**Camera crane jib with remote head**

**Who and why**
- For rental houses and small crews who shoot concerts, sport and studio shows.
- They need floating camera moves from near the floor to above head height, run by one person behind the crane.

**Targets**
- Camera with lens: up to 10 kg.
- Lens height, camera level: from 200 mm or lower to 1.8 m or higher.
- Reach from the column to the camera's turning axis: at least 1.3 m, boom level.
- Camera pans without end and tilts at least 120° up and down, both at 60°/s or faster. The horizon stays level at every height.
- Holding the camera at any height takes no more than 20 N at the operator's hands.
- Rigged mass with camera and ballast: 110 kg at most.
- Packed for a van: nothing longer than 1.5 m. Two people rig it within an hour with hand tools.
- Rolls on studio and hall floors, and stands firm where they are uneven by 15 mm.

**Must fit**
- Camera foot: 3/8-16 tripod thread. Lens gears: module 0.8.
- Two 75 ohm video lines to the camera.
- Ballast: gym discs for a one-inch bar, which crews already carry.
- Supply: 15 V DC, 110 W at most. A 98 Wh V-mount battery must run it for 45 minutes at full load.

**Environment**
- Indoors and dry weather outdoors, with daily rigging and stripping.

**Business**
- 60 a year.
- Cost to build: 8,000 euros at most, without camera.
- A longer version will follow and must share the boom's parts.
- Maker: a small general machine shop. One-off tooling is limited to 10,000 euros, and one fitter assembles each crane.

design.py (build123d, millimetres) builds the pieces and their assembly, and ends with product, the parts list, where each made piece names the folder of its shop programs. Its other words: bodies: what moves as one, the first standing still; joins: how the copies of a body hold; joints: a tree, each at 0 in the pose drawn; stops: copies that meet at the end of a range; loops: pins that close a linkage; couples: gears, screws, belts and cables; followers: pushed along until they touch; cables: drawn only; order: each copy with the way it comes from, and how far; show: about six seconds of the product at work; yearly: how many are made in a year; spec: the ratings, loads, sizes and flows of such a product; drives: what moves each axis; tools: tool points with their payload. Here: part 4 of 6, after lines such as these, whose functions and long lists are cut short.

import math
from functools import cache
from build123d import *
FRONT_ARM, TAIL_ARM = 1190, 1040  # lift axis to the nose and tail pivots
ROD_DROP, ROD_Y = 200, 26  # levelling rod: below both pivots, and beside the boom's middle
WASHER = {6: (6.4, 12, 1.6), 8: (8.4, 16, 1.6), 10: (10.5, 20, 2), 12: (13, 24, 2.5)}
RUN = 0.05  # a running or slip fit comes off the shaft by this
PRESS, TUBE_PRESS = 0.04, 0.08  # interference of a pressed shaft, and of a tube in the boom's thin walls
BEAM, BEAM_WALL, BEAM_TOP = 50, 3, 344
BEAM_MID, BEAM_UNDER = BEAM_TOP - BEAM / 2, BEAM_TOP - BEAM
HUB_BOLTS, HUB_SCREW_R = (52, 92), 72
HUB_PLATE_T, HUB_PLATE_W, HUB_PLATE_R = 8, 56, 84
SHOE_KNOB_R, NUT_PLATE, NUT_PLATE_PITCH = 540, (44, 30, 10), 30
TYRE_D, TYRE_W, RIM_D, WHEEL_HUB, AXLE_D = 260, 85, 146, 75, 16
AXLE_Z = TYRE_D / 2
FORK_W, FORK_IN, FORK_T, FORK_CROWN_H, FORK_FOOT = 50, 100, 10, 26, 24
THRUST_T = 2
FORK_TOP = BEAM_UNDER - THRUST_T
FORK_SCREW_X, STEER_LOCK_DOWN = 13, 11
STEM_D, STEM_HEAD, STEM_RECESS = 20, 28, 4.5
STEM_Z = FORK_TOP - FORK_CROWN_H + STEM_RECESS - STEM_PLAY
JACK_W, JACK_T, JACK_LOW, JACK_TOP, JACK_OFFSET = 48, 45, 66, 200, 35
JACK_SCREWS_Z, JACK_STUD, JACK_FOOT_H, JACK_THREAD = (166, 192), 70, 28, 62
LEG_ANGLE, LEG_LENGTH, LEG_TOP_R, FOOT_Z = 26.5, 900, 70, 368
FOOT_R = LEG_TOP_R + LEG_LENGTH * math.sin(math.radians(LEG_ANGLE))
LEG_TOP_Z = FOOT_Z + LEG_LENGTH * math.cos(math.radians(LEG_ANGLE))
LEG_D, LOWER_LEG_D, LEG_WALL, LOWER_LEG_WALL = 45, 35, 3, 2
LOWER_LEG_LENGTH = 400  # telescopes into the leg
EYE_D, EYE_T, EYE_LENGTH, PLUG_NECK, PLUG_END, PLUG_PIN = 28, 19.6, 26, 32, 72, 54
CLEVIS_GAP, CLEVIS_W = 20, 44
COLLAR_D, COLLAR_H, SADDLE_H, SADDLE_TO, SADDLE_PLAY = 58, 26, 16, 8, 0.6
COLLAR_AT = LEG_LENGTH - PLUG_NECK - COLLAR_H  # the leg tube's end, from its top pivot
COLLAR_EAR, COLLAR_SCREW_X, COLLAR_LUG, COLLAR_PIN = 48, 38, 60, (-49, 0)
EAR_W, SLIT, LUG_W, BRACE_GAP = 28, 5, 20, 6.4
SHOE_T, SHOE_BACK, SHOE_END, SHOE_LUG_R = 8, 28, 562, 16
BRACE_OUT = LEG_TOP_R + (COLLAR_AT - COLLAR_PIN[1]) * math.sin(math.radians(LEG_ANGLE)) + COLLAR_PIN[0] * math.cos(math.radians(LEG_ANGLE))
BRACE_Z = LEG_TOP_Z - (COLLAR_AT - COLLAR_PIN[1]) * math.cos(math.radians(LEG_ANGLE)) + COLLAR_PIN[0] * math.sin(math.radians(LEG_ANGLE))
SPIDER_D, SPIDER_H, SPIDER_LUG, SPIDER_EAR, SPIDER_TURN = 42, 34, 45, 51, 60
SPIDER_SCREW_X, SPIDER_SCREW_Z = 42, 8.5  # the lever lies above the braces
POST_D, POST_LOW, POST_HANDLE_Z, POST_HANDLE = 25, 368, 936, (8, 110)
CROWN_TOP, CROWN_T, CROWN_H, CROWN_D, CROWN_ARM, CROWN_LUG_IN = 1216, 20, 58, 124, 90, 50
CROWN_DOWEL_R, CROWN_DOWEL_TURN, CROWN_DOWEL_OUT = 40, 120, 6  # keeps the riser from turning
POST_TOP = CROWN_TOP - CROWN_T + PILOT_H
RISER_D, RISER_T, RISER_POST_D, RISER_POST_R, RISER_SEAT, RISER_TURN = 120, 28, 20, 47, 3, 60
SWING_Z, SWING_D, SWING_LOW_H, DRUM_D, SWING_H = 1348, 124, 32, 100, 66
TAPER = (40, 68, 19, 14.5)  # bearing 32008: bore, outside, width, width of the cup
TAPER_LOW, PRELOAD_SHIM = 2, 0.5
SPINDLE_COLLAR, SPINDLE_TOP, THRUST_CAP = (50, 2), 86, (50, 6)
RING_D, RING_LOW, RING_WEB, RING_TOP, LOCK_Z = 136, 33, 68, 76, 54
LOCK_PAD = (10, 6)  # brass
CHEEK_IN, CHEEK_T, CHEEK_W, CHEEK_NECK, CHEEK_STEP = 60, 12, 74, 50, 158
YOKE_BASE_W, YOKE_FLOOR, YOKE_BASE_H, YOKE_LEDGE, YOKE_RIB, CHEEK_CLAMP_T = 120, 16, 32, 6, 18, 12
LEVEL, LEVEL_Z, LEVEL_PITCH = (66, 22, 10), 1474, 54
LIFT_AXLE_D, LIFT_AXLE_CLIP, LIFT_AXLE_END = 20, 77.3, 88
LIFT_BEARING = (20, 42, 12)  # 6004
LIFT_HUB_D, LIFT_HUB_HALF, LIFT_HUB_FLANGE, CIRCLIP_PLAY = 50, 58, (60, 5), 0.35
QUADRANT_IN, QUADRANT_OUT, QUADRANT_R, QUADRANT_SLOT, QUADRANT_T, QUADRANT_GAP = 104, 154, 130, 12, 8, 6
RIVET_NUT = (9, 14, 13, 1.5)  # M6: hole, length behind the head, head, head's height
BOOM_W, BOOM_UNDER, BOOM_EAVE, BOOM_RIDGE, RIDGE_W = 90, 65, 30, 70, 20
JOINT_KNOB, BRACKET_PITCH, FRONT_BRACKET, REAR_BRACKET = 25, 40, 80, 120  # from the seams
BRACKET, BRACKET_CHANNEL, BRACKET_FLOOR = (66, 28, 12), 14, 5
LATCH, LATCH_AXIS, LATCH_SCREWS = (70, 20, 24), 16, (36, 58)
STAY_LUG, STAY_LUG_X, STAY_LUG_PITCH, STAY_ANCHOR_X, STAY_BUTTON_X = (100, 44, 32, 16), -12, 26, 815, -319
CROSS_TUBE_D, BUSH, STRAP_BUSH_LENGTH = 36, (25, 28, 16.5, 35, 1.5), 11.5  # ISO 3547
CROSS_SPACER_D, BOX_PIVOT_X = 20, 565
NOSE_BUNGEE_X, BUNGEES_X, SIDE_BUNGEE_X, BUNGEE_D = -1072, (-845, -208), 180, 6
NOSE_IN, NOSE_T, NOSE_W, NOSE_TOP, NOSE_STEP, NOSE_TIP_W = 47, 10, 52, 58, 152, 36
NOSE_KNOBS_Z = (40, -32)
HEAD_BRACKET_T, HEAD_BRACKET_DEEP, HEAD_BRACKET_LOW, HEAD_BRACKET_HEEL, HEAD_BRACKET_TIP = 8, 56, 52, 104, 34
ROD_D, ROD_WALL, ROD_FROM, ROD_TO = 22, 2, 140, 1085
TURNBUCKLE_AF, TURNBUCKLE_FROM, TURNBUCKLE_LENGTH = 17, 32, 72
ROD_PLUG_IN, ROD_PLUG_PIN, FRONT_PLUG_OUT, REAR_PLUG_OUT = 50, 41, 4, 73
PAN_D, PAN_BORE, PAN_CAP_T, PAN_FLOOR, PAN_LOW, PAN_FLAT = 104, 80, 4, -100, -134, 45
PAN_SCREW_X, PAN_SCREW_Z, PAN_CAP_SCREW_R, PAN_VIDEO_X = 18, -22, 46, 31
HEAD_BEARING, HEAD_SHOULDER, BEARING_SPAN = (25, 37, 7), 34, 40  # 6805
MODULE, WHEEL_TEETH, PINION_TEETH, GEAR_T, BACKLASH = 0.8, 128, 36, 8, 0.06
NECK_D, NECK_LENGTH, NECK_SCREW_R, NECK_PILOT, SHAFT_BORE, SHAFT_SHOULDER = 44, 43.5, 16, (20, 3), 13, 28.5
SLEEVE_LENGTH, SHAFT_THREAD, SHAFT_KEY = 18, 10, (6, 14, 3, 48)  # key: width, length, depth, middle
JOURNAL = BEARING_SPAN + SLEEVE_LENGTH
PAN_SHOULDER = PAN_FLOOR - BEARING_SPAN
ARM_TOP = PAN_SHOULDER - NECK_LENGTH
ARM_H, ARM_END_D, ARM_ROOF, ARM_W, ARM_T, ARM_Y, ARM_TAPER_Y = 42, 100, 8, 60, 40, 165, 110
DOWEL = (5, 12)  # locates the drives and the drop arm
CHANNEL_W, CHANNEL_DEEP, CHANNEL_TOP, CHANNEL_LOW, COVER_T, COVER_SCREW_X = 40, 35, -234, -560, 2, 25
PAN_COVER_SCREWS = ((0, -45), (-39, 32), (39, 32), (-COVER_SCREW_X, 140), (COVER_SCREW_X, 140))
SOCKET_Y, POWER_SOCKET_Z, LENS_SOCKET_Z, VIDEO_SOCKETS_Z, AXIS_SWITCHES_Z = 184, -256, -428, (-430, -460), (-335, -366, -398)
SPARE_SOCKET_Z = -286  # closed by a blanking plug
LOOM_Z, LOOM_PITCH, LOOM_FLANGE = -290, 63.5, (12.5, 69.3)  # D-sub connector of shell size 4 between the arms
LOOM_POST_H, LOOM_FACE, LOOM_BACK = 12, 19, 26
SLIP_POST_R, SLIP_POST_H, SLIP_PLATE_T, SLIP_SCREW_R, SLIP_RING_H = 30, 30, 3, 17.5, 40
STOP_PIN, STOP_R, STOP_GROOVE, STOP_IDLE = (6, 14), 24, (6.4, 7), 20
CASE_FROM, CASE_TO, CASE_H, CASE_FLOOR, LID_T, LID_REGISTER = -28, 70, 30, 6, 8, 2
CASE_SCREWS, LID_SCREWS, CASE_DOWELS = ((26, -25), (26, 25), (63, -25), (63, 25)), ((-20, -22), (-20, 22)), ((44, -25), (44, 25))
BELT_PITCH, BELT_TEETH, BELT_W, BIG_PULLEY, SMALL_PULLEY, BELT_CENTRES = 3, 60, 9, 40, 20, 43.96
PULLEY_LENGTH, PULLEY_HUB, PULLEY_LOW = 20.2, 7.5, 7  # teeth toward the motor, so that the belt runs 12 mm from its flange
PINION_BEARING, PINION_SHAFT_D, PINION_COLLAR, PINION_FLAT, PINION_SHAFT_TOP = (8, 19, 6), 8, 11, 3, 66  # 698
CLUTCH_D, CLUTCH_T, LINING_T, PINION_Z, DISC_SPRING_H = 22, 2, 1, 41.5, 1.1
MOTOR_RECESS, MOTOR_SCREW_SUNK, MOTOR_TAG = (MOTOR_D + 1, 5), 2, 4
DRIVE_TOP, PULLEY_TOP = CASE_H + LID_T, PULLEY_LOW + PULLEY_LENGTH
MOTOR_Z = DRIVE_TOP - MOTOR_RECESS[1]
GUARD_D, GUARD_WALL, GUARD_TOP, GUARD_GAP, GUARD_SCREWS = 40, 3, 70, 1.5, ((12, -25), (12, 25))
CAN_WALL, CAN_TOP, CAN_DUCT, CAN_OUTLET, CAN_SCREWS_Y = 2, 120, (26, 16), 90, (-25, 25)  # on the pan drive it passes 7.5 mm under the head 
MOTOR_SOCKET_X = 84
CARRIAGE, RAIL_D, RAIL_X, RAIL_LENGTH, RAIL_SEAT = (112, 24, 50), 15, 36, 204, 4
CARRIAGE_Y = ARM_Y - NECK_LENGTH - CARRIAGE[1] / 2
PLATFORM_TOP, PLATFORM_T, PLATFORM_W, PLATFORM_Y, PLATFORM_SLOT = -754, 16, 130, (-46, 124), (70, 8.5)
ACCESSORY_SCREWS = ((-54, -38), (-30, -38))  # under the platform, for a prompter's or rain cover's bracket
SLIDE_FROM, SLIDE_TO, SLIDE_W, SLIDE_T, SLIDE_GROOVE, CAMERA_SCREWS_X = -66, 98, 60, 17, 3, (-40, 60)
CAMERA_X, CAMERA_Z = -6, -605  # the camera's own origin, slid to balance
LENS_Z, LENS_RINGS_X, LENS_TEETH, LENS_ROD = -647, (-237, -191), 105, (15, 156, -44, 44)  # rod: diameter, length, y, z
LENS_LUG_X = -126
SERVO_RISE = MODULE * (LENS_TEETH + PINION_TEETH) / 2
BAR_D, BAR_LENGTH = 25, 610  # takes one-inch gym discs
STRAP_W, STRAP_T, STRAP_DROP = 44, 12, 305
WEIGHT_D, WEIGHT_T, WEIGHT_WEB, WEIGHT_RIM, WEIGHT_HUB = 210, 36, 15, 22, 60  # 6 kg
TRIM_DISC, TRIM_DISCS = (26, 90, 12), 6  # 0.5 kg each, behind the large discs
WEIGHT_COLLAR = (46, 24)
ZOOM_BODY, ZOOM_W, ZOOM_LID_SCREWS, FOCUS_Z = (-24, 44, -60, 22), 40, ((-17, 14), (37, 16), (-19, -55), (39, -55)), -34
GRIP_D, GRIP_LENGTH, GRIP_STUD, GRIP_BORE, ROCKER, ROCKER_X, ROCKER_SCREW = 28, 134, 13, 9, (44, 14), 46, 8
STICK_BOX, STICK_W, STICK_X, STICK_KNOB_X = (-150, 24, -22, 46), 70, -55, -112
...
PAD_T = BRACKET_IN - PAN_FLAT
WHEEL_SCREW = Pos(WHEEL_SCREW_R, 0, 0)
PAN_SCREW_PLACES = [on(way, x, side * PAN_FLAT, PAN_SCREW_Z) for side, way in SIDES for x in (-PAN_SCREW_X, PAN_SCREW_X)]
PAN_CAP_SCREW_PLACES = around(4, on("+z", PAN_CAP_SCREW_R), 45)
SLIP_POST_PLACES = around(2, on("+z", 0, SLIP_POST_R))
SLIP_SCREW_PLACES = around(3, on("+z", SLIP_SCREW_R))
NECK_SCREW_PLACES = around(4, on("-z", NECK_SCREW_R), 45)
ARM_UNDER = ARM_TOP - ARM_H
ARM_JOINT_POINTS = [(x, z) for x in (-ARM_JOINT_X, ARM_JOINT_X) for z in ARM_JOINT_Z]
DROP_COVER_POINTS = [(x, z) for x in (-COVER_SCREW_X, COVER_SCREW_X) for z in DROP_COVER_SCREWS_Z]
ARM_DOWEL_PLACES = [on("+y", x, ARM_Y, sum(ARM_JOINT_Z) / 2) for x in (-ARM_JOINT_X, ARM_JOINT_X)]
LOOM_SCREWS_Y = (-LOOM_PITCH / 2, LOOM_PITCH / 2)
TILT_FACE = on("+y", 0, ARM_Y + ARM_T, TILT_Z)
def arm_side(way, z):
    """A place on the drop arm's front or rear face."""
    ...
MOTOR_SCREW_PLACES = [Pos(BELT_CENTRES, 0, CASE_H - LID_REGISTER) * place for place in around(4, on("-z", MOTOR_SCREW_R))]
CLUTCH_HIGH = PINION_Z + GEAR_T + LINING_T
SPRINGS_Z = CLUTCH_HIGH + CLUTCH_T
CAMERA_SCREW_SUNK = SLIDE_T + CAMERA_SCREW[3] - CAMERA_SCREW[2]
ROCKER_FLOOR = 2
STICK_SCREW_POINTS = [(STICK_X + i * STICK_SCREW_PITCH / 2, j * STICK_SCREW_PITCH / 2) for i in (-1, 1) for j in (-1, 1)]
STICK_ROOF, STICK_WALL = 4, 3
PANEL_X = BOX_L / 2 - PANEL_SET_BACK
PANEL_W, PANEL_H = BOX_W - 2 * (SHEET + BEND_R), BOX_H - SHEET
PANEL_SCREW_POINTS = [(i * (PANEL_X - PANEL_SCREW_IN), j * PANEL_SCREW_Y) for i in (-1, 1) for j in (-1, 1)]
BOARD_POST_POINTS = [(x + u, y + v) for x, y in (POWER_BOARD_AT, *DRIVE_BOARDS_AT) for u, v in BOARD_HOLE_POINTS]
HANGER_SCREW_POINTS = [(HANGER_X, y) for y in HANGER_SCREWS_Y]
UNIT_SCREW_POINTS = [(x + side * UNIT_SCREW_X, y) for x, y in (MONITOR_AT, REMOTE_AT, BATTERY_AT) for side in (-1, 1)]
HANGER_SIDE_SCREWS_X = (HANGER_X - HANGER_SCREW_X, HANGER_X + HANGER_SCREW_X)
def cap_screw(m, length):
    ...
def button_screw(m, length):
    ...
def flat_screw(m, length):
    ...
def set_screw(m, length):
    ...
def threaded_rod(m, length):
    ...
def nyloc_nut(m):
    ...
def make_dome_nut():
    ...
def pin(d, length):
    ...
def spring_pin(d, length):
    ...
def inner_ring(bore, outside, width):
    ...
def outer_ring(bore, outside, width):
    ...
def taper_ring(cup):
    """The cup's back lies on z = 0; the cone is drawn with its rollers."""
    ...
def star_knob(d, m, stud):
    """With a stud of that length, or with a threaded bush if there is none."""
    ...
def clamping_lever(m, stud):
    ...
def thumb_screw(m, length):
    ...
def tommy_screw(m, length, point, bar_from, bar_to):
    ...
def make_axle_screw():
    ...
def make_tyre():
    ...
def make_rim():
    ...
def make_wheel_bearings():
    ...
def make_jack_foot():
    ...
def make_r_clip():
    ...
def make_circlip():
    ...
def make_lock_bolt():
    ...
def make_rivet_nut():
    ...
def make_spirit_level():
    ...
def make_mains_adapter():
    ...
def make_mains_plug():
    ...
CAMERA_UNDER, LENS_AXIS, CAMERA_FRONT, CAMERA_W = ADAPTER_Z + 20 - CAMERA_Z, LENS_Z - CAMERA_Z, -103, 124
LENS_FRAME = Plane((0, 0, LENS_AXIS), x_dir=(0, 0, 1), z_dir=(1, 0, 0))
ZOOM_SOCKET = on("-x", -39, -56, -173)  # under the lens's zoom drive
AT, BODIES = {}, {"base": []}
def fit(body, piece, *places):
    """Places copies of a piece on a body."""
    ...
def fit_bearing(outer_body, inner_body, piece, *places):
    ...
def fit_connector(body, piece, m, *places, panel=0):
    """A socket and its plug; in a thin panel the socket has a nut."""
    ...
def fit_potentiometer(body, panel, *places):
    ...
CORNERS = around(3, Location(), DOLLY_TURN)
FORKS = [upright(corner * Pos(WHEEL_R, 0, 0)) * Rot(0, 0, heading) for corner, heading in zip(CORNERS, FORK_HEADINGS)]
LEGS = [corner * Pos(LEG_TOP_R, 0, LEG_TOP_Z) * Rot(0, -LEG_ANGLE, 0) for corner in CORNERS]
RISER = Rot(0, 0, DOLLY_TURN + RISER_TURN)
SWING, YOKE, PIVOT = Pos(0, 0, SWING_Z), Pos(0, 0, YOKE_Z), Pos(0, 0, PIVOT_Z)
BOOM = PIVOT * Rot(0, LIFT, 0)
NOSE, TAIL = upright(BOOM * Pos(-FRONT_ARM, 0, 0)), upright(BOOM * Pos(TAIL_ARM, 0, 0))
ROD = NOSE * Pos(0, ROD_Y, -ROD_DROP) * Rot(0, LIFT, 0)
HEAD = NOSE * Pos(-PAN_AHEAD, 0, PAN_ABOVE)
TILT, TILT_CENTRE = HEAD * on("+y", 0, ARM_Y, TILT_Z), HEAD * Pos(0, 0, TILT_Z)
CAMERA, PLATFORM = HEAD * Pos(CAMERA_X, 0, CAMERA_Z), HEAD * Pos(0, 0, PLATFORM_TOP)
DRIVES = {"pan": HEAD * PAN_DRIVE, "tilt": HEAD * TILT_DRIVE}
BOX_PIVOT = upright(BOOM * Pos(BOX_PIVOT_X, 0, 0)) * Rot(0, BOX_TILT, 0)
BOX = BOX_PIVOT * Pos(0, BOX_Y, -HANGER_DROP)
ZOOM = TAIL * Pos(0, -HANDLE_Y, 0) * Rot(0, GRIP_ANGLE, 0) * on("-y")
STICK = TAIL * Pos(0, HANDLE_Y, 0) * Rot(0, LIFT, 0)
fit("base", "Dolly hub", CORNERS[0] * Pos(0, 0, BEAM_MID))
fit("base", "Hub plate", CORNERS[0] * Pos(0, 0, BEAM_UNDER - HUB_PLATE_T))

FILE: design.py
for k, (corner, fork, leg) in enumerate(zip(CORNERS, FORKS, LEGS), 1):
    beam, shoe = corner * Pos(0, 0, BEAM_MID), corner * Pos(FOOT_R, 0, BEAM_TOP)
    fit("base", "Dolly beam", beam)
    fit("base", "Hub bolt", *[beam * place for place in HUB_BOLT_PLACES])
    fit("base", "Hub nut", *[beam * on("+y", x, BEAM / 2) for x in HUB_BOLTS])
    fit("base", "Hub plate screw", corner * on("-z", HUB_SCREW_R, 0, BEAM_UNDER - HUB_PLATE_T))
    fit("base", "Nut plate", corner * Pos(SHOE_KNOB_R, 0, BEAM_TOP - BEAM_WALL - NUT_PLATE[2]))
    fit("base", "Nut plate screw", *[corner * Pos(SHOE_KNOB_R + x, 0, BEAM_TOP) for x in NUT_PLATE_SCREWS_X])
    fit("base", "Fork stem", fork * Pos(0, 0, STEM_Z))
    fit("base", "Thrust washer", fork * Pos(0, 0, FORK_TOP))
    fit("base", "Stem washer", fork * Pos(0, 0, BEAM_TOP))
    fit("base", "Dome nut", fork * Pos(0, 0, BEAM_TOP + WASHER[12][2]))

    crown, axle, jack = fork * Pos(0, 0, FORK_TOP), fork * on("-y", z=AXLE_Z), fork * on("-y", 0, -FORK_IN / 2 - FORK_T, AXLE_Z)
    fit(f"fork {k}", "Fork crown", crown)
    fit(f"fork {k}", "Steering lock", crown * on("+x", (STEM_D - RUN) / 2 + 30, 0, -STEER_LOCK_DOWN))
    fit(f"fork {k}", "Fork leg", *[axle * Pos(0, 0, side * (FORK_IN + FORK_T) / 2) for side in (-1, 1)])
    fit(f"fork {k}", "Fork screw", *[crown * place * Pos(0, 0, FORK_T) for place in FORK_SCREW_PLACES])
    fit(f"fork {k}", "Wheel spacer", axle * Pos(0, 0, WHEEL_HUB / 2), axle * Pos(0, 0, -FORK_IN / 2))
    fit(f"fork {k}", "Wheel bearings", axle)
    fit(f"fork {k}", "Axle screw", axle * on("-z", z=-FORK_IN / 2 - FORK_T))
    fit(f"fork {k}", "Jack block", jack)
    fit(f"fork {k}", "Jack screw", *[jack * Pos(0, z - AXLE_Z, JACK_T - 4.5) for z in JACK_SCREWS_Z])
    fit(f"wheel {k}", "Rim", axle)
    fit(f"wheel {k}", "Tyre", axle)
    fit(f"jack {k}", "Jack foot", fork * Pos(0, -FORK_IN / 2 - FORK_T - JACK_OFFSET, 0))

    foot, collar = leg * on("-z", z=-LEG_LENGTH), leg * Pos(0, 0, -COLLAR_AT)
    fit("base", "Leg shoe", shoe)
    fit("base", "Shoe dowel", shoe * Pos(0, 0, -4))
    fit("base", "Shoe knob", corner * Pos(SHOE_KNOB_R, 0, BEAM_TOP + SHOE_T))
    fit("base", "Leg head", leg)
    fit("base", "Leg tube", leg * Pos(0, 0, -PLUG_NECK))
    fit("base", "Leg pin", leg * on("+y", 0, -22, -PLUG_PIN))
    fit("base", "Leg foot", foot)
    fit("base", "Lower leg", foot * Pos(0, 0, -PLUG_NECK))
    fit("base", "Foot pin", foot * on("+y", 0, -17, -PLUG_PIN))
    fit("base", "Leg guide", foot * Pos(0, 0, -PLUG_NECK - LOWER_LEG_LENGTH))
    fit("base", "Guide pin", foot * on("+y", 0, -19, PLUG_PIN - 2 * PLUG_NECK - LOWER_LEG_LENGTH))
    fit("base", "Leg collar", collar)
    fit("base", "Collar pin", *[collar * on(way, 0, side * (LEG_D / 2 - LEG_WALL), SADDLE_H / 2) for side, way in SIDES])
    fit("base", "Clamping lever", collar * on("-y", COLLAR_SCREW_X, -EAR_W / 2, -COLLAR_H / 2) * Rot(0, 0, -14))
    fit("base", "Leg bolt", *[corner * on("-y", r, -CLEVIS_W / 2, z) for r, z in ((LEG_TOP_R, LEG_TOP_Z), (FOOT_R, FOOT_Z))])
    fit("base", "Leg nut", *[corner * on("+y", r, CLEVIS_W / 2, z) for r, z in ((LEG_TOP_R, LEG_TOP_Z), (FOOT_R, FOOT_Z))])
    fit("base", "Brace", corner * on("-y", z=BRACE_Z))
    fit("base", "Brace bolt", corner * on("-y", BRACE_OUT, -LUG_W / 2, BRACE_Z))
    fit("base", "Brace nut", corner * on("+y", BRACE_OUT, LUG_W / 2, BRACE_Z))

spider = CORNERS[0] * Pos(0, 0, BRACE_Z + SPIDER_SCREW_Z)
fit("base", "Brace hub", spider)
fit("base", "Brace screw", *[spider * place for place in BRACE_SCREW_PLACES])
fit("base", "Clamping lever", spider * Rot(0, 0, SPIDER_TURN) * on("-y", SPIDER_SCREW_X, -EAR_W / 2, SPIDER_SCREW_Z) * Rot(0, 0, 110))
fit("base", "Crown", CORNERS[0] * Pos(0, 0, CROWN_TOP))
fit("base", "Crown dowel", CORNERS[0] * Rot(0, 0, CROWN_DOWEL_TURN) * on("-z", CROWN_DOWEL_R, 0, CROWN_TOP + CROWN_DOWEL_OUT))
fit("base", "Centre post", Pos(0, 0, POST_LOW))
fit("base", "Post stud", Pos(0, 0, POST_TOP + 36))
fit("base", "Post handle", on("+x", -POST_HANDLE[1] / 2, 0, POST_HANDLE_Z))
fit("base", "Tie rod", Pos(0, 0, POST_LOW + 24))
fit("base", "Tie knob", on("-z", z=BEAM_UNDER - HUB_PLATE_T))
fit("base", "Mains adapter", Pos(*MAINS_ADAPTER_AT, 0) * Rot(0, 0, MAINS_ADAPTER_TURN))
fit("base", "Mains plug", Pos(*MAINS_PLUG_AT, 0) * Rot(0, 0, MAINS_ADAPTER_TURN))

# ---------------------------------------------------------------- riser and yoke
fit("base", "Riser base", RISER * Pos(0, 0, CROWN_TOP))
fit("base", "Riser post", *[RISER * place for place in around(3, Pos(RISER_POST_R, 0, SWING_Z))])
fit("base", "Riser screw", *[RISER * place for place in around(3, on("-z", RISER_POST_R, 0, CROWN_TOP + 9))])
fit("base", "Swing housing", RISER * SWING)
fit_bearing("base", "yoke", "Swing bearing", SWING * on("-z", z=TAPER_LOW + TAPER[2]), SWING * Pos(0, 0, SWING_H - TAPER[2]))
fit("yoke", "Spindle", SWING)
fit("yoke", "Preload shim", SWING * Pos(0, 0, TAPER_LOW))
fit("yoke", "Thrust cap", SWING * on("-z", z=TAPER_LOW))
fit("yoke", "Spindle knob", SWING * on("-z", z=TAPER_LOW - THRUST_CAP[1]))
fit("yoke", "Lock ring", SWING)
fit("yoke", "Lock boss", *[SWING * place for place in BOSS_PLACES])
fit("yoke", "Lock pad", *[SWING * place for place in around(4, on("+x", DRUM_D / 2, 0, LOCK_Z))])
fit("yoke", "Swing lock", SWING * on("+x", DRUM_D / 2 + LOCK_PAD[1] + 45, 0, LOCK_Z) * Rot(0, 0, 90))
fit("yoke", "Yoke base", YOKE)
fit("yoke", "Spindle screw", YOKE * Pos(0, 0, YOKE_FLOOR))
fit("yoke", "Yoke screw", *[YOKE * Pos(x, y, YOKE_FLOOR) for x, y in YOKE_SCREW_POINTS])
fit("yoke", "Yoke cheek", *[PIVOT * on("-y", 0, side * (CHEEK_IN + CHEEK_T / 2)) for side in (-1, 1)])
fit("yoke", "Cheek clamp", *[YOKE * on("-y", 0, side * (CHEEK_OUT + CHEEK_CLAMP_T / 2)) for side in (-1, 1)])
fit("yoke", "Cheek screw", *[YOKE * place * Pos(0, 0, CHEEK_T + CHEEK_CLAMP_T) for place in CHEEK_SCREW_PLACES])
fit("yoke", "Spirit level", on("-y", 0, -CHEEK_OUT, LEVEL_Z))
fit("yoke", "Level screw", *[on("-y", x, -CHEEK_OUT - LEVEL[2], LEVEL_Z) for x in (-LEVEL_PITCH / 2, LEVEL_PITCH / 2)])
fit("yoke", "Lift axle", PIVOT * on("+y"))
fit("yoke", "Axle set screw", *[PIVOT * Pos(0, side * (CHEEK_IN + CHEEK_T / 2), (LIFT_AXLE_D - 0.02) / 2 + 12) for side in (-1, 1)])
fit("yoke", "Axle washer", PIVOT * on("-y", 0, -CHEEK_OUT))
fit("yoke", "Axle clip", PIVOT * on("+y", 0, -LIFT_AXLE_CLIP) * Rot(0, 0, 180))
fit("yoke", "Lift sleeve", PIVOT * on("+y", 0, LIFT_BEARING[2] - LIFT_HUB_HALF))
fit("yoke", "Lift shim", *[PIVOT * on(way, 0, side * LIFT_HUB_HALF) for side, way in SIDES])
QUADRANT_Y = BOOM_W / 2 + QUADRANT_GAP
fit("yoke", "Lock bolt", PIVOT * on("-y", 0, QUADRANT_Y, -QUADRANT_R))
fit("yoke", "Lock lining", PIVOT * on("+y", 0, QUADRANT_Y + QUADRANT_T, -QUADRANT_R))
fit("yoke", "Lock washer", PIVOT * on("+y", 0, CHEEK_OUT, -QUADRANT_R))
fit("yoke", "Lift lock", PIVOT * on("+y", 0, CHEEK_OUT + WASHER[10][2], -QUADRANT_R))

# ---------------------------------------------------------------- boom
fit("boom", "Centre section", BOOM)
fit("boom", "Nose section", BOOM)
fit("boom", "Tail section", BOOM)
fit("boom", "Lift hub", BOOM * on("+y"))
fit("boom", "Hub circlip", BOOM * on("+y", 0, BOOM_W / 2 + CIRCLIP_PLAY + 0.05))
fit_bearing("boom", "yoke", "Lift bearing", *[BOOM * on(way, 0, side * (LIFT_HUB_HALF - LIFT_BEARING[2])) for side, way in SIDES])
fit("boom", "Quadrant", BOOM * on("-y", 0, QUADRANT_Y + QUADRANT_T / 2))
fit("boom", "Quadrant spacer", *[BOOM * on("+y", x, BOOM_W / 2 + RIVET_NUT[3], z) for x, z in QUADRANT_SCREW_POINTS])
fit("boom", "Quadrant screw", *[BOOM * on("+y", x, QUADRANT_Y + QUADRANT_T, z) for x, z in QUADRANT_SCREW_POINTS])
fit("boom", "Quadrant nut", *[BOOM * on("+y", x, BOOM_W / 2, z) for x, z in QUADRANT_SCREW_POINTS])
for (seam, out), bracket_x in zip(SEAMS, (FRONT_BRACKET, REAR_BRACKET)):
    joint = BOOM * Pos(seam, 0, 0) * Rot(0, 0, 90 - 90 * out)
    guide, nut = joint * ridge(0), joint * Rot(0, 0, 180) * ridge(0)
    brackets = [joint * on(way, bracket_x, side * BOOM_W / 2) for side, way in SIDES]
    fit("boom", "Spigot", joint)
    fit("boom", "Latch guide", guide)
    fit("boom", "Latch nut", nut)
    fit("boom", "Latch screw", *[latch * Pos(x, 0, 5) for latch in (guide, nut) for x in LATCH_SCREWS])
    fit("boom", "Draw screw", guide * on("+x", LATCH[0], 0, LATCH_AXIS) * Rot(0, 0, 90))
    fit("boom", "Joint knob", joint * on("-z", -JOINT_KNOB, 0, -BOOM_UNDER))
    fit("boom", "Stay bracket", *brackets)
    fit("boom", "Bracket screw", *[bracket * Pos(x, 0, BRACKET_FLOOR) for bracket in brackets for x in BRACKET_SCREWS_X])
fit("boom", "Stay bracket", BOOM * ridge(STAY_ANCHOR_X))
fit("boom", "Anchor screw", *[BOOM * ridge(STAY_ANCHOR_X + x) * Pos(0, 0, BRACKET_FLOOR) for x in BRACKET_SCREWS_X])
fit("boom", "Stay lug", BOOM * ridge(STAY_LUG_X))
fit("boom", "Stay lug screw", *[BOOM * ridge(STAY_LUG_X + x) * Pos(0, 0, 13) for x in STAY_LUG_SCREWS_X])
fit("boom", "Cross spacer", BOOM * on("+y", STAY_BUTTON_X, -BOOM_W / 2))
fit("boom", "Stay button", *[BOOM * on(way, STAY_BUTTON_X, side * BOOM_W / 2) for side, way in SIDES])
fit("boom", "Stay button screw", *[BOOM * on(way, STAY_BUTTON_X, side * (BOOM_W / 2 + 2)) for side, way in SIDES])
fit("boom", "Cross tube", *[BOOM * on("+y", x, -BOOM_W / 2) for x in (-FRONT_ARM, BOX_PIVOT_X)])
fit("boom", "Bush", *[BOOM * on(way, x, side * BOOM_W / 2) for x in (-FRONT_ARM, BOX_PIVOT_X) for side, way in SIDES])
fit("boom", "Nose bungee", BOOM * Pos(NOSE_BUNGEE_X, 0, 0))
fit("boom", "Bungee", *[BOOM * Pos(x, 0, 0) for x in BUNGEES_X])
fit("boom", "Side bungee", BOOM * Pos(SIDE_BUNGEE_X, 0, 0))

# ---------------------------------------------------------------- nose and levelling rod
NOSE_OUT = BRACKET_IN + HEAD_BRACKET_T
fit("nose", "Nose axle", NOSE * on("+y", 0, -NOSE_IN))
fit("nose", "Nose plate", NOSE * on("-y", 0, -NOSE_IN), NOSE * Rot(0, 0, 180) * on("-y", 0, -NOSE_IN))
fit("nose", "Nose screw", *[NOSE * on(way, 0, side * BRACKET_IN) for side, way in SIDES])
fit("nose", "Head bracket", *[NOSE * on("-y", 0, side * (BRACKET_IN + HEAD_BRACKET_T / 2)) for side in (-1, 1)])
fit("nose", "Head knob", *[NOSE * on(way, 0, side * NOSE_OUT, z) for side, way in SIDES for z in NOSE_KNOBS_Z])
for body, name, pivot, inside, outside in (("nose", "Nose", NOSE, NOSE_IN, BRACKET_IN), ("yoke", "Yoke", PIVOT, CHEEK_IN, CHEEK_OUT)):
    fit(body, name + " long spacer", pivot * on("+y", 0, -inside, -ROD_DROP))
    fit(body, name + " short spacer", pivot * on("-y", 0, inside, -ROD_DROP))
    fit(body, name + " rod bolt", pivot * on("-y", 0, -outside, -ROD_DROP))
    fit(body, "Rod bolt nut", pivot * on("+y", 0, outside, -ROD_DROP))
front_eye, rear_eye = ROD * on("-y"), ROD * Pos(FRONT_ARM, 0, 0) * Rot(0, 0, 180) * on("-y")

fit("rod", "Front eye", front_eye)
fit("nose", "Front ball", front_eye)
fit("rod", "Rear eye", rear_eye)
fit("yoke", "Rear ball", rear_eye)
fit("rod", "Rod tube", ROD * on("-x", ROD_FROM))
fit("rod", "Front plug", ROD * on("-x", ROD_FROM))
fit("rod", "Rear plug", ROD * on("+x", ROD_TO))
fit("rod", "Rod pin", *[ROD * on("+y", x, -10) for x in (ROD_FROM + ROD_PLUG_PIN, ROD_TO - ROD_PLUG_PIN)])
fit("rod", "Turnbuckle", ROD * on("+x", TURNBUCKLE_FROM))
fit("rod", "Rod stud", ROD * on("+x", ROD_FROM + 20))
fit("rod", "Left jam nut", ROD * on("-x", TURNBUCKLE_FROM))
fit("rod", "Jam nut", ROD * on("+x", TURNBUCKLE_FROM + TURNBUCKLE_LENGTH), ROD * on("-x", ROD_FROM - FRONT_PLUG_OUT), ROD * on("+x", ROD_TO + REAR_PLUG_OUT))

# ---------------------------------------------------------------- head
PAN, SLIP = HEAD * Pos(0, 0, PAN_SHOULDER), HEAD * Pos(0, 0, PAN_FLOOR + SLIP_POST_H + SLIP_PLATE_T)
fit("nose", "Pan housing", HEAD)
fit("nose", "Bracket pad", *[HEAD * on("-y", 0, side * (PAN_FLAT + PAD_T / 2), PAN_SCREW_Z) for side in (-1, 1)])
fit("nose", "Housing screw", *[HEAD * place * Pos(0, 0, NOSE_OUT - PAN_FLAT) for place in PAN_SCREW_PLACES])
fit("nose", "Pan cap", HEAD)
fit("nose", "Cap screw", *[HEAD * place for place in PAN_CAP_SCREW_PLACES])
fit_connector("nose", "Head cable", 24, HEAD, panel=PAN_CAP_T)
fit_connector("nose", "Video", 10, HEAD * Pos(-PAN_VIDEO_X, 0, 0), HEAD * Pos(PAN_VIDEO_X, 0, 0), panel=PAN_CAP_T)
fit("nose", "Slip ring post", *[HEAD * Pos(0, 0, PAN_FLOOR) * place for place in SLIP_POST_PLACES])
fit("nose", "Slip ring plate", SLIP)
fit("nose", "Slip plate screw", *[SLIP * place for place in SLIP_POST_PLACES])
fit("nose", "Slip ring body", SLIP)
fit("nose", "Slip ring screw", *[SLIP * Pos(0, 0, 2.4) * place for place in SLIP_SCREW_PLACES])
fit("arm", "Slip ring rotor", SLIP)
fit("arm", "Rotor sleeve", SLIP * Pos(0, 0, -21))
for housing, turning, wheel_on, shaft, wheel in (("nose", "arm", "nose", PAN, HEAD * on("-z", z=PAN_LOW)), ("arm", "cradle", "cradle", TILT, TILT * Pos(0, 0, BEARING_SPAN + PINION_Z))):
    fit_bearing(housing, turning, "Head bearing", shaft * on("-z", z=HEAD_BEARING[2]), shaft * Pos(0, 0, BEARING_SPAN - HEAD_BEARING[2]))
    fit(turning, "Head spacer", shaft * Pos(0, 0, HEAD_BEARING[2]))
    fit(turning, "Head shaft", shaft)
    fit(turning, "Shaft nut", shaft * Pos(0, 0, JOURNAL))
    fit(wheel_on, "Head wheel", wheel)
    fit(wheel_on, "Wheel screw", *[wheel * place for place in around(4, WHEEL_SCREW * Pos(0, 0, GEAR_T), 45)])
fit("arm", "Pan sleeve", PAN * Pos(0, 0, BEARING_SPAN))
fit("arm", "Pan arm", HEAD)
fit("arm", "Pan neck screw", *[HEAD * Pos(0, 0, ARM_TOP - ARM_ROOF) * place for place in NECK_SCREW_PLACES])
fit("arm", "Pan cover", HEAD * Pos(0, 0, ARM_UNDER - COVER_T))
fit("arm", "Pan cover screw", *[HEAD * on("-z", x, y, ARM_UNDER - COVER_T) for x, y in PAN_COVER_SCREWS])
fit("arm", "Drop arm", HEAD)
fit("arm", "Arm screw", *[HEAD * on("+y", x, ARM_Y + ARM_T - 10, z) for x, z in ARM_JOINT_POINTS])
fit("arm", "Drop cover", HEAD * on("-y", 0, ARM_Y))
fit("arm", "Drop cover screw", *[HEAD * on("-y", x, ARM_Y - COVER_T, z) for x, z in DROP_COVER_POINTS])
fit("arm", "Arm dowel", *[HEAD * place * Pos(0, 0, -DOWEL[1] / 2) for place in ARM_DOWEL_PLACES])
LOOM_SEAT = HEAD * on("-y", 0, ARM_Y + CHANNEL_DEEP, LOOM_Z)
fit("arm", "Loom socket", LOOM_SEAT)
fit("arm", "Loom socket screw", *[LOOM_SEAT * on("-z", 0, y, CHANNEL_DEEP - ARM_T) for y in LOOM_SCREWS_Y])
fit("arm", "Loom plug", LOOM_SEAT)
fit("arm", "Loom plug screw", *[LOOM_SEAT * Pos(0, y, LOOM_FACE + 1) for y in LOOM_SCREWS_Y])
fit_connector("arm", "Lead", 12, HEAD * arm_side("+x", POWER_SOCKET_Z))
fit("arm", "Blanking plug", HEAD * arm_side("+x", SPARE_SOCKET_Z))
fit_connector("arm", "Lens", 16, HEAD * arm_side("-x", LENS_SOCKET_Z))
fit_connector("arm", "Video", 10, *[HEAD * arm_side("+x", z) for z in VIDEO_SOCKETS_Z])
fit("arm", "Axis switch", *[HEAD * on("+x", CHANNEL_W / 2, SOCKET_Y, z) for z in AXIS_SWITCHES_Z])
for axis, drive in DRIVES.items():
    motor, pinion, rotor = drive * on("-z", BELT_CENTRES, 0, MOTOR_Z), axis + " pinion", axis + " rotor"
    fit("arm", "Drive case", drive)
    fit("arm", "Case dowel", *[drive * Pos(x, y, -DOWEL[1] / 2) for x, y in CASE_DOWELS])
    fit("arm", "Drive lid", drive)
    fit("arm", "Lid screw", *[drive * Pos(x, y, DRIVE_TOP - 4) for x, y in LID_SCREWS])
    fit("arm", "Case screw", *[drive * Pos(x, y, DRIVE_TOP) for x, y in CASE_SCREWS])
    fit("arm", "Pinion guard", drive)
    fit("arm", "Guard screw", *[drive * Pos(x, y, DRIVE_TOP + GUARD_WALL) for x, y in GUARD_SCREWS])
    fit("arm", "Motor", motor)
    fit("arm", "Motor screw", *[drive * place * Pos(0, 0, -MOTOR_SCREW_SUNK) for place in MOTOR_SCREW_PLACES])
    fit("arm", "Motor can", drive * Pos(BELT_CENTRES, 0, 0))
    fit("arm", "Can screw", *[drive * Pos(BELT_CENTRES, y, DRIVE_TOP + GUARD_WALL) for y in CAN_SCREWS_Y])
    fit("arm", "Lead grommet", drive * on("+x", BELT_CENTRES + CAN_DUCT[0] - CAN_WALL, 0, CAN_OUTLET))
    fit_connector("arm", "Motor", 12, drive * Pos(MOTOR_SOCKET_X, 0, 0))
    fit("arm", "Belt", drive * Pos(0, 0, PULLEY_LOW + (PULLEY_LENGTH + PULLEY_HUB) / 2))
    fit(rotor, "Motor shaft", motor)
    fit(rotor, "Small pulley", drive * Pos(BELT_CENTRES, 0, PULLEY_LOW))
    fit(rotor, "Small pulley screw", drive * on("+x", BELT_CENTRES + 6.5, 0, PULLEY_LOW + PULLEY_HUB / 2))
    fit_bearing("arm", pinion, "Pinion bearing", drive, drive * on("-z", z=CASE_H + PINION_BEARING[2]))
    fit(pinion, "Pinion shaft", drive)
    fit(pinion, "Big pulley", drive * Pos(0, 0, PULLEY_LOW))
    fit(pinion, "Big pulley screw", drive * on("+x", PINION_FLAT + 8.5, 0, PULLEY_LOW + PULLEY_HUB / 2))
    fit(pinion, "Pulley shim", drive * Pos(0, 0, CASE_FLOOR))
    fit(pinion, "Pulley spacer", drive * Pos(0, 0, PULLEY_TOP))
    fit(pinion, "Clutch plate", drive * Pos(0, 0, CLUTCH_HIGH))
    fit(pinion, "Clutch lining", drive * Pos(0, 0, PINION_Z - LINING_T), drive * Pos(0, 0, PINION_Z + GEAR_T))
    fit(pinion, "Pinion", drive * Pos(0, 0, PINION_Z) * Rot(0, 0, 180 / PINION_TEETH))
    fit(pinion, "Disc spring", drive * Pos(0, 0, SPRINGS_Z), drive * on("-z", z=SPRINGS_Z + 2 * DISC_SPRING_H))
    fit(pinion, "Clutch washer", drive * Pos(0, 0, SPRINGS_Z + 2 * DISC_SPRING_H))
    fit(pinion, "Clutch nut", drive * Pos(0, 0, SPRINGS_Z + 2 * DISC_SPRING_H + WASHER[8][2]))

carriage, slide = TILT_CENTRE * Pos(0, CARRIAGE_Y, 0), PLATFORM * Pos(0, CARRIAGE_Y, 0)
fit("cradle", "Tilt hub", TILT * Pos(0, 0, BEARING_SPAN))
fit("tilt stop", "Stop pin", HEAD * TILT_FACE * Pos(0, STOP_R, -STOP_GROOVE[1]))
fit("cradle", "Shaft key", TILT * Pos(HEAD_BEARING[0] / 2 - SHAFT_KEY[2], 0, SHAFT_KEY[3]))
fit("cradle", "Carriage", carriage)
fit("cradle", "Carriage screw", *[TILT * Pos(0, 0, 5.5 - NECK_LENGTH - CARRIAGE[1]) * place for place in NECK_SCREW_PLACES])
fit("cradle", "Height lock", carriage * on("-x", -RAIL_X - (RAIL_D - RUN) / 2 - 16))
fit("platform", "Platform", PLATFORM)
fit("platform", "Rail", *[slide * Pos(x, 0, -RAIL_SEAT) for x in (-RAIL_X, RAIL_X)])
fit("platform", "Rail foot screw", *[slide * on("-z", x, 0, -PLATFORM_T) for x in (-RAIL_X, RAIL_X)])
fit("platform", "Rail stop", *[slide * Pos(x, 0, RAIL_LENGTH - RAIL_SEAT) for x in (-RAIL_X, RAIL_X)])
fit("platform", "Rail stop screw", *[slide * Pos(x, 0, RAIL_LENGTH - RAIL_SEAT + 1.6) for x in (-RAIL_X, RAIL_X)])
fit("height screw", "Height rod", slide * Pos(0, 0, 222))
fit("height screw", "Height washer", slide, slide * on("-z", z=-PLATFORM_T - 0.1))
fit("height screw", "Height nut", slide * Pos(0, 0, WASHER[8][2]), slide * on("-z", z=-PLATFORM_T - 0.1 - WASHER[8][2]))
fit("height screw", "Height jam nut", slide * on("-z", z=208))
fit("height screw", "Height knob", slide * Pos(0, 0, 208))
fit("platform", "Camera plate", PLATFORM * Pos(0, 0, -SLIDE_GROOVE))
fit("platform", "Plate washer", PLATFORM * on("-z", z=-PLATFORM_T))
fit("platform", "Plate lever", PLATFORM * on("-z", z=-PLATFORM_T - 2))
fit("platform", "Accessory screw", *[PLATFORM * on("-z", x, y, -PLATFORM_T) for x, y in ACCESSORY_SCREWS])
fit("platform", "Camera screw", *[PLATFORM * on("-z", CAMERA_X + x, 0, CAMERA_SCREW_SUNK - SLIDE_GROOVE) for x in CAMERA_SCREWS_X])
LENS = CAMERA * Location(LENS_FRAME)
fit("platform", "Tripod adapter", CAMERA)
fit("platform", "Camera", CAMERA)
fit("platform", "Lens", LENS)
fit("platform", "Lens hood", LENS)
fit("platform", "Lead splitter", LENS * ZOOM_SOCKET)
fit("platform", "Lens rod", CAMERA * on("-x", LENS_LUG_X, LENS_ROD[2], LENS_AXIS + LENS_ROD[3]))
for axis, x, facing in zip(("focus", "iris"), LENS_RINGS_X, (1, -1)):
    spot = (x, 0, LENS_AXIS + SERVO_RISE)
    fit(axis + " ring", "Lens ring", LENS * Pos(0, 0, x))
    fit("platform", "Lens servo", CAMERA * Location(Plane(spot, x_dir=(0, LENS_ROD[2], LENS_ROD[3] - SERVO_RISE), z_dir=(facing, 0, 0))))
    fit(axis + " pinion", "Servo pinion", CAMERA * Location(Plane(spot, x_dir=(0, 0, 1), z_dir=(facing, 0, 0))) * Rot(0, 0, 180 / PINION_TEETH))

# ---------------------------------------------------------------- tail
# the handles are fast on the boom; only the straps swing, with the discs outside them, where they pass beside the boom
BAR_R, STRAP_IN, STRAP_OUT = (BAR_D - RUN) / 2, NOSE_IN, NOSE_IN + STRAP_T
TAIL_PIVOT, WEIGHTS = BOOM * Pos(TAIL_ARM, 0, 0), TAIL * Pos(0, 0, -STRAP_DROP)
collars = [WEIGHTS * on(way, 0, side * (STRAP_OUT + stack)) * Rot(0, 0, 180) for (side, way), stack in zip(SIDES, (0, 2 * WEIGHT_T + TRIM_DISCS * TRIM_DISC[2]))]
fit("boom", "Bar sleeve", TAIL_PIVOT * on("+y", 0, -BOOM_W / 2))
fit("boom", "Handle bar", TAIL_PIVOT * on("+y"))
fit("boom", "Bar pin", TAIL_PIVOT * on("+x", -CROSS_TUBE_D / 2))
fit("hanger", "Weight strap", *[TAIL * on("-y", 0, side * (STRAP_IN + STRAP_T / 2)) for side in (-1, 1)])
fit("hanger", "Strap bush", *[TAIL * on(way, 0, -side * STRAP_IN) for side, way in SIDES[::-1]])
fit("hanger", "Strap screw", *[WEIGHTS * on("-z", 0, side * (STRAP_IN + STRAP_T / 2), -BAR_R - 8) for side in (-1, 1)])
fit("hanger", "Weight bar", WEIGHTS * on("+y"))
fit("hanger", "Weight disc", *[WEIGHTS * on("+y", 0, STRAP_OUT + (k + 0.5) * WEIGHT_T) for k in range(2)])
fit("hanger", "Trim disc", *[WEIGHTS * on("+y", 0, STRAP_OUT + 2 * WEIGHT_T + k * TRIM_DISC[2]) for k in range(TRIM_DISCS)])
fit("hanger", "Weight collar", *collars)
fit("hanger", "Collar screw", *[collar * on("+x", BAR_R + 16, 0, WEIGHT_COLLAR[1] / 2) for collar in collars])
GRIP = ZOOM * on("+x", ZOOM_BODY[1]) * Rot(0, 0, 90)
fit("boom", "Zoom body", ZOOM)
fit("boom", "Zoom lid", ZOOM * Pos(0, 0, ZOOM_W / 2))
fit("boom", "Zoom lid screw", *[ZOOM * Pos(x, y, ZOOM_W / 2 + COVER_T) for x, y in ZOOM_LID_SCREWS])
fit("boom", "Zoom grip", GRIP)
fit("boom", "Zoom rocker", GRIP * on("+x", ROCKER_FLOOR, 0, ROCKER_X))
fit("boom", "Rocker screw", GRIP * on("-x", 3.5 - GRIP_D / 2, 0, ROCKER_X + ROCKER_SCREW))
fit("boom", "Handle screw", ZOOM * on("-x", -BAR_R - 10), STICK * on("+x", BAR_R + 10))
fit("boom", "Joystick box", STICK)
fit("boom", "Joystick lid", STICK * Pos(0, 0, STICK_BOX[2] - COVER_T))
fit("boom", "Joystick lid screw", *[STICK * on("-z", x, y, STICK_BOX[2] - COVER_T) for x, y in STICK_LID_SCREWS])
fit("boom", "Joystick", STICK * Pos(STICK_X, 0, STICK_BOX[3] - STICK_ROOF))
fit("boom", "Joystick screw", *[STICK * Pos(x, y, STICK_BOX[3]) for x, y in STICK_SCREW_POINTS])
STOP = STICK * on("+y", STICK_STOP[0], STICK_W / 2, STICK_STOP[1])
fit("boom", "Stop body", STOP)
fit("boom", "Stop head", STOP)
fit("boom", "Socket nut M16", STOP * on("-z", z=-STICK_WALL))
fit_potentiometer("boom", 4, ZOOM * on("+x", ZOOM_BODY[1], FOCUS_Z), STICK * Pos(STICK_KNOB_X, 0, STICK_BOX[3]))
fit_connector("boom", "Lead", 12, ZOOM * on("-x", ZOOM_BODY[0], FOCUS_Z), STICK * on("-x", STICK_BOX[0], 0, STICK_STOP[1]))

# ---------------------------------------------------------------- control box
FLOOR, SHELF = BOX * Pos(0, 0, -BOX_H), BOX * Pos(0, 0, SHELF_T)
front = lambda y, z: BOX * on("-x", -PANEL_X, y, z)
rear = lambda y: BOX * on("+x", PANEL_X, y, CONTROLS_Z)
fit("box", "Box shell", FLOOR)
fit("box", "Socket panel", BOX * Location(Plane((-PANEL_X, 0, -PANEL_H / 2), x_dir=(0, 1, 0), z_dir=(1, 0, 0))))
fit("box", "Switch panel", BOX * Location(Plane((PANEL_X, 0, -PANEL_H / 2), x_dir=(0, -1, 0), z_dir=(-1, 0, 0))))
fit("box", "Clinch nut", *[place for x, y in PANEL_SCREW_POINTS for place in (BOX * on("-z", x, y, -SHEET), FLOOR * Pos(x, y, 2 * SHEET))])
fit("box", "Panel screw", *[FLOOR * on("-z", x, y) for x, y in PANEL_SCREW_POINTS])
fit("box", "Board post", *[FLOOR * Pos(x, y, 0) for x, y in BOARD_POST_POINTS])
fit("box", "Power board", FLOOR * Pos(*POWER_BOARD_AT, BOARD_POST))
fit("box", "Drive board", FLOOR * Pos(*DRIVE_BOARDS_AT[0], BOARD_POST))
fit("box", "Lens board", FLOOR * Pos(*DRIVE_BOARDS_AT[1], BOARD_POST))
fit("box", "Board screw", *[FLOOR * Pos(x, y, BOARD_POST + BOARD_T) for x, y in BOARD_POST_POINTS])
fit_connector("box", "Head cable", 24, front(*HEAD_PLUG_AT), panel=SHEET)
fit_connector("box", "Power", 16, front(*POWER_PLUG_AT), panel=SHEET)
fit_connector("box", "Lead", 12, *[front(*at) for at in (*HANDLE_PLUGS_AT, *SHELF_PLUGS_AT)], panel=SHEET)
fit_connector("box", "Video", 10, *[front(*at) for at in BOX_VIDEO_AT], panel=SHEET)
fit("box", "Power switch", rear(POWER_SWITCH_Y) * Pos(0, 0, -SHEET))
fit("box", "Socket nut M12", rear(POWER_SWITCH_Y))
fit_potentiometer("box", SHEET, *[rear(y) for y in CONTROL_KNOBS_Y])
fit("box", "Shelf", BOX)
fit("box", "Shelf screw", *[SHELF * Pos(x, y, 0) for x, y in PANEL_SCREW_POINTS])
fit("box", "Grommet", BOX * Pos(*BATTERY_LEAD_AT, 0))
fit("box", "Hanger block", SHELF)
fit("box", "Block screw", *[BOX * on("-z", x, y) for x, y in HANGER_SCREW_POINTS])
fit("box", "Box hanger", BOX * on("-y", 0, HANGER_Y + HANGER_T / 2))
fit("box", "Hanger screw", *[SHELF * on("+y", x, HANGER_Y + HANGER_T, HANGER_BLOCK[1] / 2) for x in HANGER_SIDE_SCREWS_X])
fit("box", "Box axle", BOX_PIVOT * on("+y", 0, BOX_Y + HANGER_Y))
fit("box", "Box spacer", BOX_PIVOT * on("+y", 0, BOX_Y + HANGER_Y + HANGER_T))
fit("box", "Box washer", BOX_PIVOT * on("+y", 0, NOSE_IN))
fit("box", "Box knob", BOX_PIVOT * on("+y", 0, NOSE_IN + 2))
fit("box", "Monitor", SHELF * Pos(*MONITOR_AT, 0))
fit("box", "Camera panel", SHELF * Pos(*REMOTE_AT, 0))
fit("box", "Battery plate", SHELF * Pos(*BATTERY_AT, 0))
fit("box", "Battery", SHELF * Pos(*BATTERY_AT, BATTERY_PLATE[2]))
fit("box", "Unit screw", *[BOX * on("-z", x, y) for x, y in UNIT_SCREW_POINTS])

if __name__ == "__main__":
    assembly = Compound(children=[
        AT["Dolly hub"][0] * make_dolly_hub(),  # Dolly hub-1
        AT["Hub plate"][0] * make_hub_plate(),  # Hub plate-1
        *[at * make_dolly_beam() for at in AT["Dolly beam"]],  # Dolly beam
        *[at * button_screw(8, 60) for at in AT["Hub bolt"]],  # Hub bolt
        *[at * nyloc_nut(8) for at in AT["Hub nut"]],  # Hub nut
        *[at * button_screw(6, 25) for at in AT["Hub plate screw"]],  # Hub plate screw
        *[at * make_nut_plate() for at in AT["Nut plate"]],  # Nut plate
        *[at * flat_screw(3, 12) for at in AT["Nut plate screw"]],  # Nut plate screw
        *[at * make_fork_stem() for at in AT["Fork stem"]],  # Fork stem
        *[at * ring(STEM_D + 0.2, 36, THRUST_T) for at in AT["Thrust washer"]],  # Thrust washer
        *[at * ring(*WASHER[12]) for at in AT["Stem washer"]],  # Stem washer
        *[at * make_dome_nut() for at in AT["Dome nut"]],  # Dome nut
        *[at * make_fork_crown() for at in AT["Fork crown"]],  # Fork crown
        *[at * thumb_screw(6, 30) for at in AT["Steering lock"]],  # Steering lock
        *[at * make_fork_leg() for at in AT["Fork leg"]],  # Fork leg
        *[at * button_screw(8, 25) for at in AT["Fork screw"]],  # Fork screw
        *[at * make_wheel_spacer() for at in AT["Wheel spacer"]],  # Wheel spacer
        *[at * make_wheel_bearings() for at in AT["Wheel bearings"]],  # Wheel bearings
        *[at * make_axle_screw() for at in AT["Axle screw"]],  # Axle screw
        *[at * make_jack_block() for at in AT["Jack block"]],  # Jack block
        *[at * cap_screw(6, 50) for at in AT["Jack screw"]],  # Jack screw
        *[at * make_rim() for at in AT["Rim"]],  # Rim
        *[at * make_tyre() for at in AT["Tyre"]],  # Tyre
        *[at * make_jack_foot() for at in AT["Jack foot"]],  # Jack foot
        *[at * make_leg_shoe() for at in AT["Leg shoe"]],  # Leg shoe
        *[at * pin(6, 12) for at in AT["Shoe dowel"]],  # Shoe dowel
        *[at * star_knob(40, 8, 25) for at in AT["Shoe knob"]],  # Shoe knob
        *[at * make_leg_head() for at in AT["Leg head"]],  # Leg head
        *[at * make_leg_tube() for at in AT["Leg tube"]],  # Leg tube
        *[at * spring_pin(6, 44) for at in AT["Leg pin"]],  # Leg pin
        *[at * make_leg_foot() for at in AT["Leg foot"]],  # Leg foot
        *[at * make_lower_leg() for at in AT["Lower leg"]],  # Lower leg
        *[at * spring_pin(6, 34) for at in AT["Foot pin"]],  # Foot pin
        *[at * make_leg_guide() for at in AT["Leg guide"]],  # Leg guide
        *[at * spring_pin(6, 38) for at in AT["Guide pin"]],  # Guide pin
        *[at * make_leg_collar() for at in AT["Leg collar"]],  # Leg collar
        *[at * spring_pin(6, 10) for at in AT["Collar pin"]],  # Collar pin
        *[at * clamping_lever(8, 28) for at in AT["Clamping lever"]],  # Clamping lever
        *[at * button_screw(8, 55) for at in AT["Leg bolt"]],  # Leg bolt
        *[at * nyloc_nut(8) for at in AT["Leg nut"]],  # Leg nut
        *[at * make_brace() for at in AT["Brace"]],  # Brace
        *[at * cap_screw(6, 30) for at in AT["Brace bolt"]],  # Brace bolt
        *[at * nyloc_nut(6) for at in AT["Brace nut"]],  # Brace nut
        AT["Brace hub"][0] * make_brace_hub(),  # Brace hub-1
        *[at * cap_screw(6, 20) for at in AT["Brace screw"]],  # Brace screw
        AT["Crown"][0] * make_crown(),  # Crown-1
        AT["Crown dowel"][0] * pin(6, 16),  # Crown dowel-1
        AT["Centre post"][0] * make_centre_post(),  # Centre post-1
        AT["Post stud"][0] * threaded_rod(12, 60),  # Post stud-1
        AT["Post handle"][0] * pin(POST_HANDLE[0] + PRESS, POST_HANDLE[1]),  # Post handle-1
        AT["Tie rod"][0] * threaded_rod(8, 120),  # Tie rod-1
        AT["Tie knob"][0] * star_knob(40, 8, 0),  # Tie knob-1
        AT["Mains adapter"][0] * make_mains_adapter(),  # Mains adapter-1
        AT["Mains plug"][0] * make_mains_plug(),  # Mains plug-1
        AT["Riser base"][0] * make_riser_base(),  # Riser base-1
        *[at * make_riser_post() for at in AT["Riser post"]],  # Riser post
        *[at * cap_screw(8, 30) for at in AT["Riser screw"]],  # Riser screw
        AT["Swing housing"][0] * make_swing_housing(),  # Swing housing-1
        *[at * taper_ring(True) for at in AT["Swing bearing outer"]],  # Swing bearing outer
        *[at * taper_ring(False) for at in AT["Swing bearing inner"]],  # Swing bearing inner

        AT["Spindle"][0] * make_spindle(),  # Spindle-1
        AT["Preload shim"][0] * ring(8.4, 36, PRELOAD_SHIM),  # Preload shim-1
        AT["Thrust cap"][0] * make_thrust_cap(),  # Thrust cap-1
        AT["Spindle knob"][0] * star_knob(40, 8, 25),  # Spindle knob-1
        AT["Lock ring"][0] * make_lock_ring(),  # Lock ring-1
        *[at * make_lock_boss() for at in AT["Lock boss"]],  # Lock boss
        *[at * make_lock_pad() for at in AT["Lock pad"]],  # Lock pad
        AT["Swing lock"][0] * tommy_screw(10, 45, 12, -27, 27),  # Swing lock-1
        AT["Yoke base"][0] * make_yoke_base(),  # Yoke base-1
        AT["Spindle screw"][0] * cap_screw(10, 25),  # Spindle screw-1
        *[at * cap_screw(6, 30) for at in AT["Yoke screw"]],  # Yoke screw
        *[at * make_yoke_cheek() for at in AT["Yoke cheek"]],  # Yoke cheek
        *[at * make_cheek_clamp() for at in AT["Cheek clamp"]],  # Cheek clamp
        *[at * button_screw(8, 40) for at in AT["Cheek screw"]],  # Cheek screw
        AT["Spirit level"][0] * make_spirit_level(),  # Spirit level-1
        *[at * button_screw(4, 20) for at in AT["Level screw"]],  # Level screw
        AT["Lift axle"][0] * make_lift_axle(),  # Lift axle-1
        *[at * set_screw(6, 12) for at in AT["Axle set screw"]],  # Axle set screw
        AT["Axle washer"][0] * ring(20.5, 32, 3),  # Axle washer-1
        AT["Axle clip"][0] * make_r_clip(),  # Axle clip-1
        AT["Lift sleeve"][0] * make_lift_sleeve(),  # Lift sleeve-1
        *[at * ring(20.1, 26, CHEEK_IN - LIFT_HUB_HALF) for at in AT["Lift shim"]],  # Lift shim
        AT["Lock bolt"][0] * make_lock_bolt(),  # Lock bolt-1
        AT["Lock lining"][0] * ring(10.5, 30, 1),  # Lock lining-1
        AT["Lock washer"][0] * ring(*WASHER[10]),  # Lock washer-1
        AT["Lift lock"][0] * star_knob(63, 10, 0),  # Lift lock-1
        AT["Centre section"][0] * make_centre_section(),  # Centre section-1
        AT["Nose section"][0] * make_nose_section(),  # Nose section-1
        AT["Tail section"][0] * make_tail_section(),  # Tail section-1
        AT["Lift hub"][0] * make_lift_hub(),  # Lift hub-1
        AT["Hub circlip"][0] * make_circlip(),  # Hub circlip-1
        *[at * outer_ring(*LIFT_BEARING) for at in AT["Lift bearing outer"]],  # Lift bearing outer
        *[at * inner_ring(*LIFT_BEARING) for at in AT["Lift bearing inner"]],  # Lift bearing inner
        AT["Quadrant"][0] * make_quadrant(),  # Quadrant-1
        *[at * ring(6.4, 14, QUADRANT_GAP - RIVET_NUT[3]) for at in AT["Quadrant spacer"]],  # Quadrant spacer
        *[at * button_screw(6, 30) for at in AT["Quadrant screw"]],  # Quadrant screw
        *[at * make_rivet_nut() for at in AT["Quadrant nut"]],  # Quadrant nut
        *[at * make_spigot() for at in AT["Spigot"]],  # Spigot
        *[at * make_latch_guide() for at in AT["Latch guide"]],  # Latch guide
        *[at * make_latch_nut() for at in AT["Latch nut"]],  # Latch nut
        *[at * cap_screw(5, 12) for at in AT["Latch screw"]],  # Latch screw
        *[at * tommy_screw(8, 88, 2, -9, 38) for at in AT["Draw screw"]],  # Draw screw
        *[at * star_knob(40, 8, 16) for at in AT["Joint knob"]],  # Joint knob
        *[at * make_stay_bracket() for at in AT["Stay bracket"]],  # Stay bracket
        *[at * cap_screw(5, 16) for at in AT["Bracket screw"]],  # Bracket screw
        *[at * cap_screw(5, 12) for at in AT["Anchor screw"]],  # Anchor screw
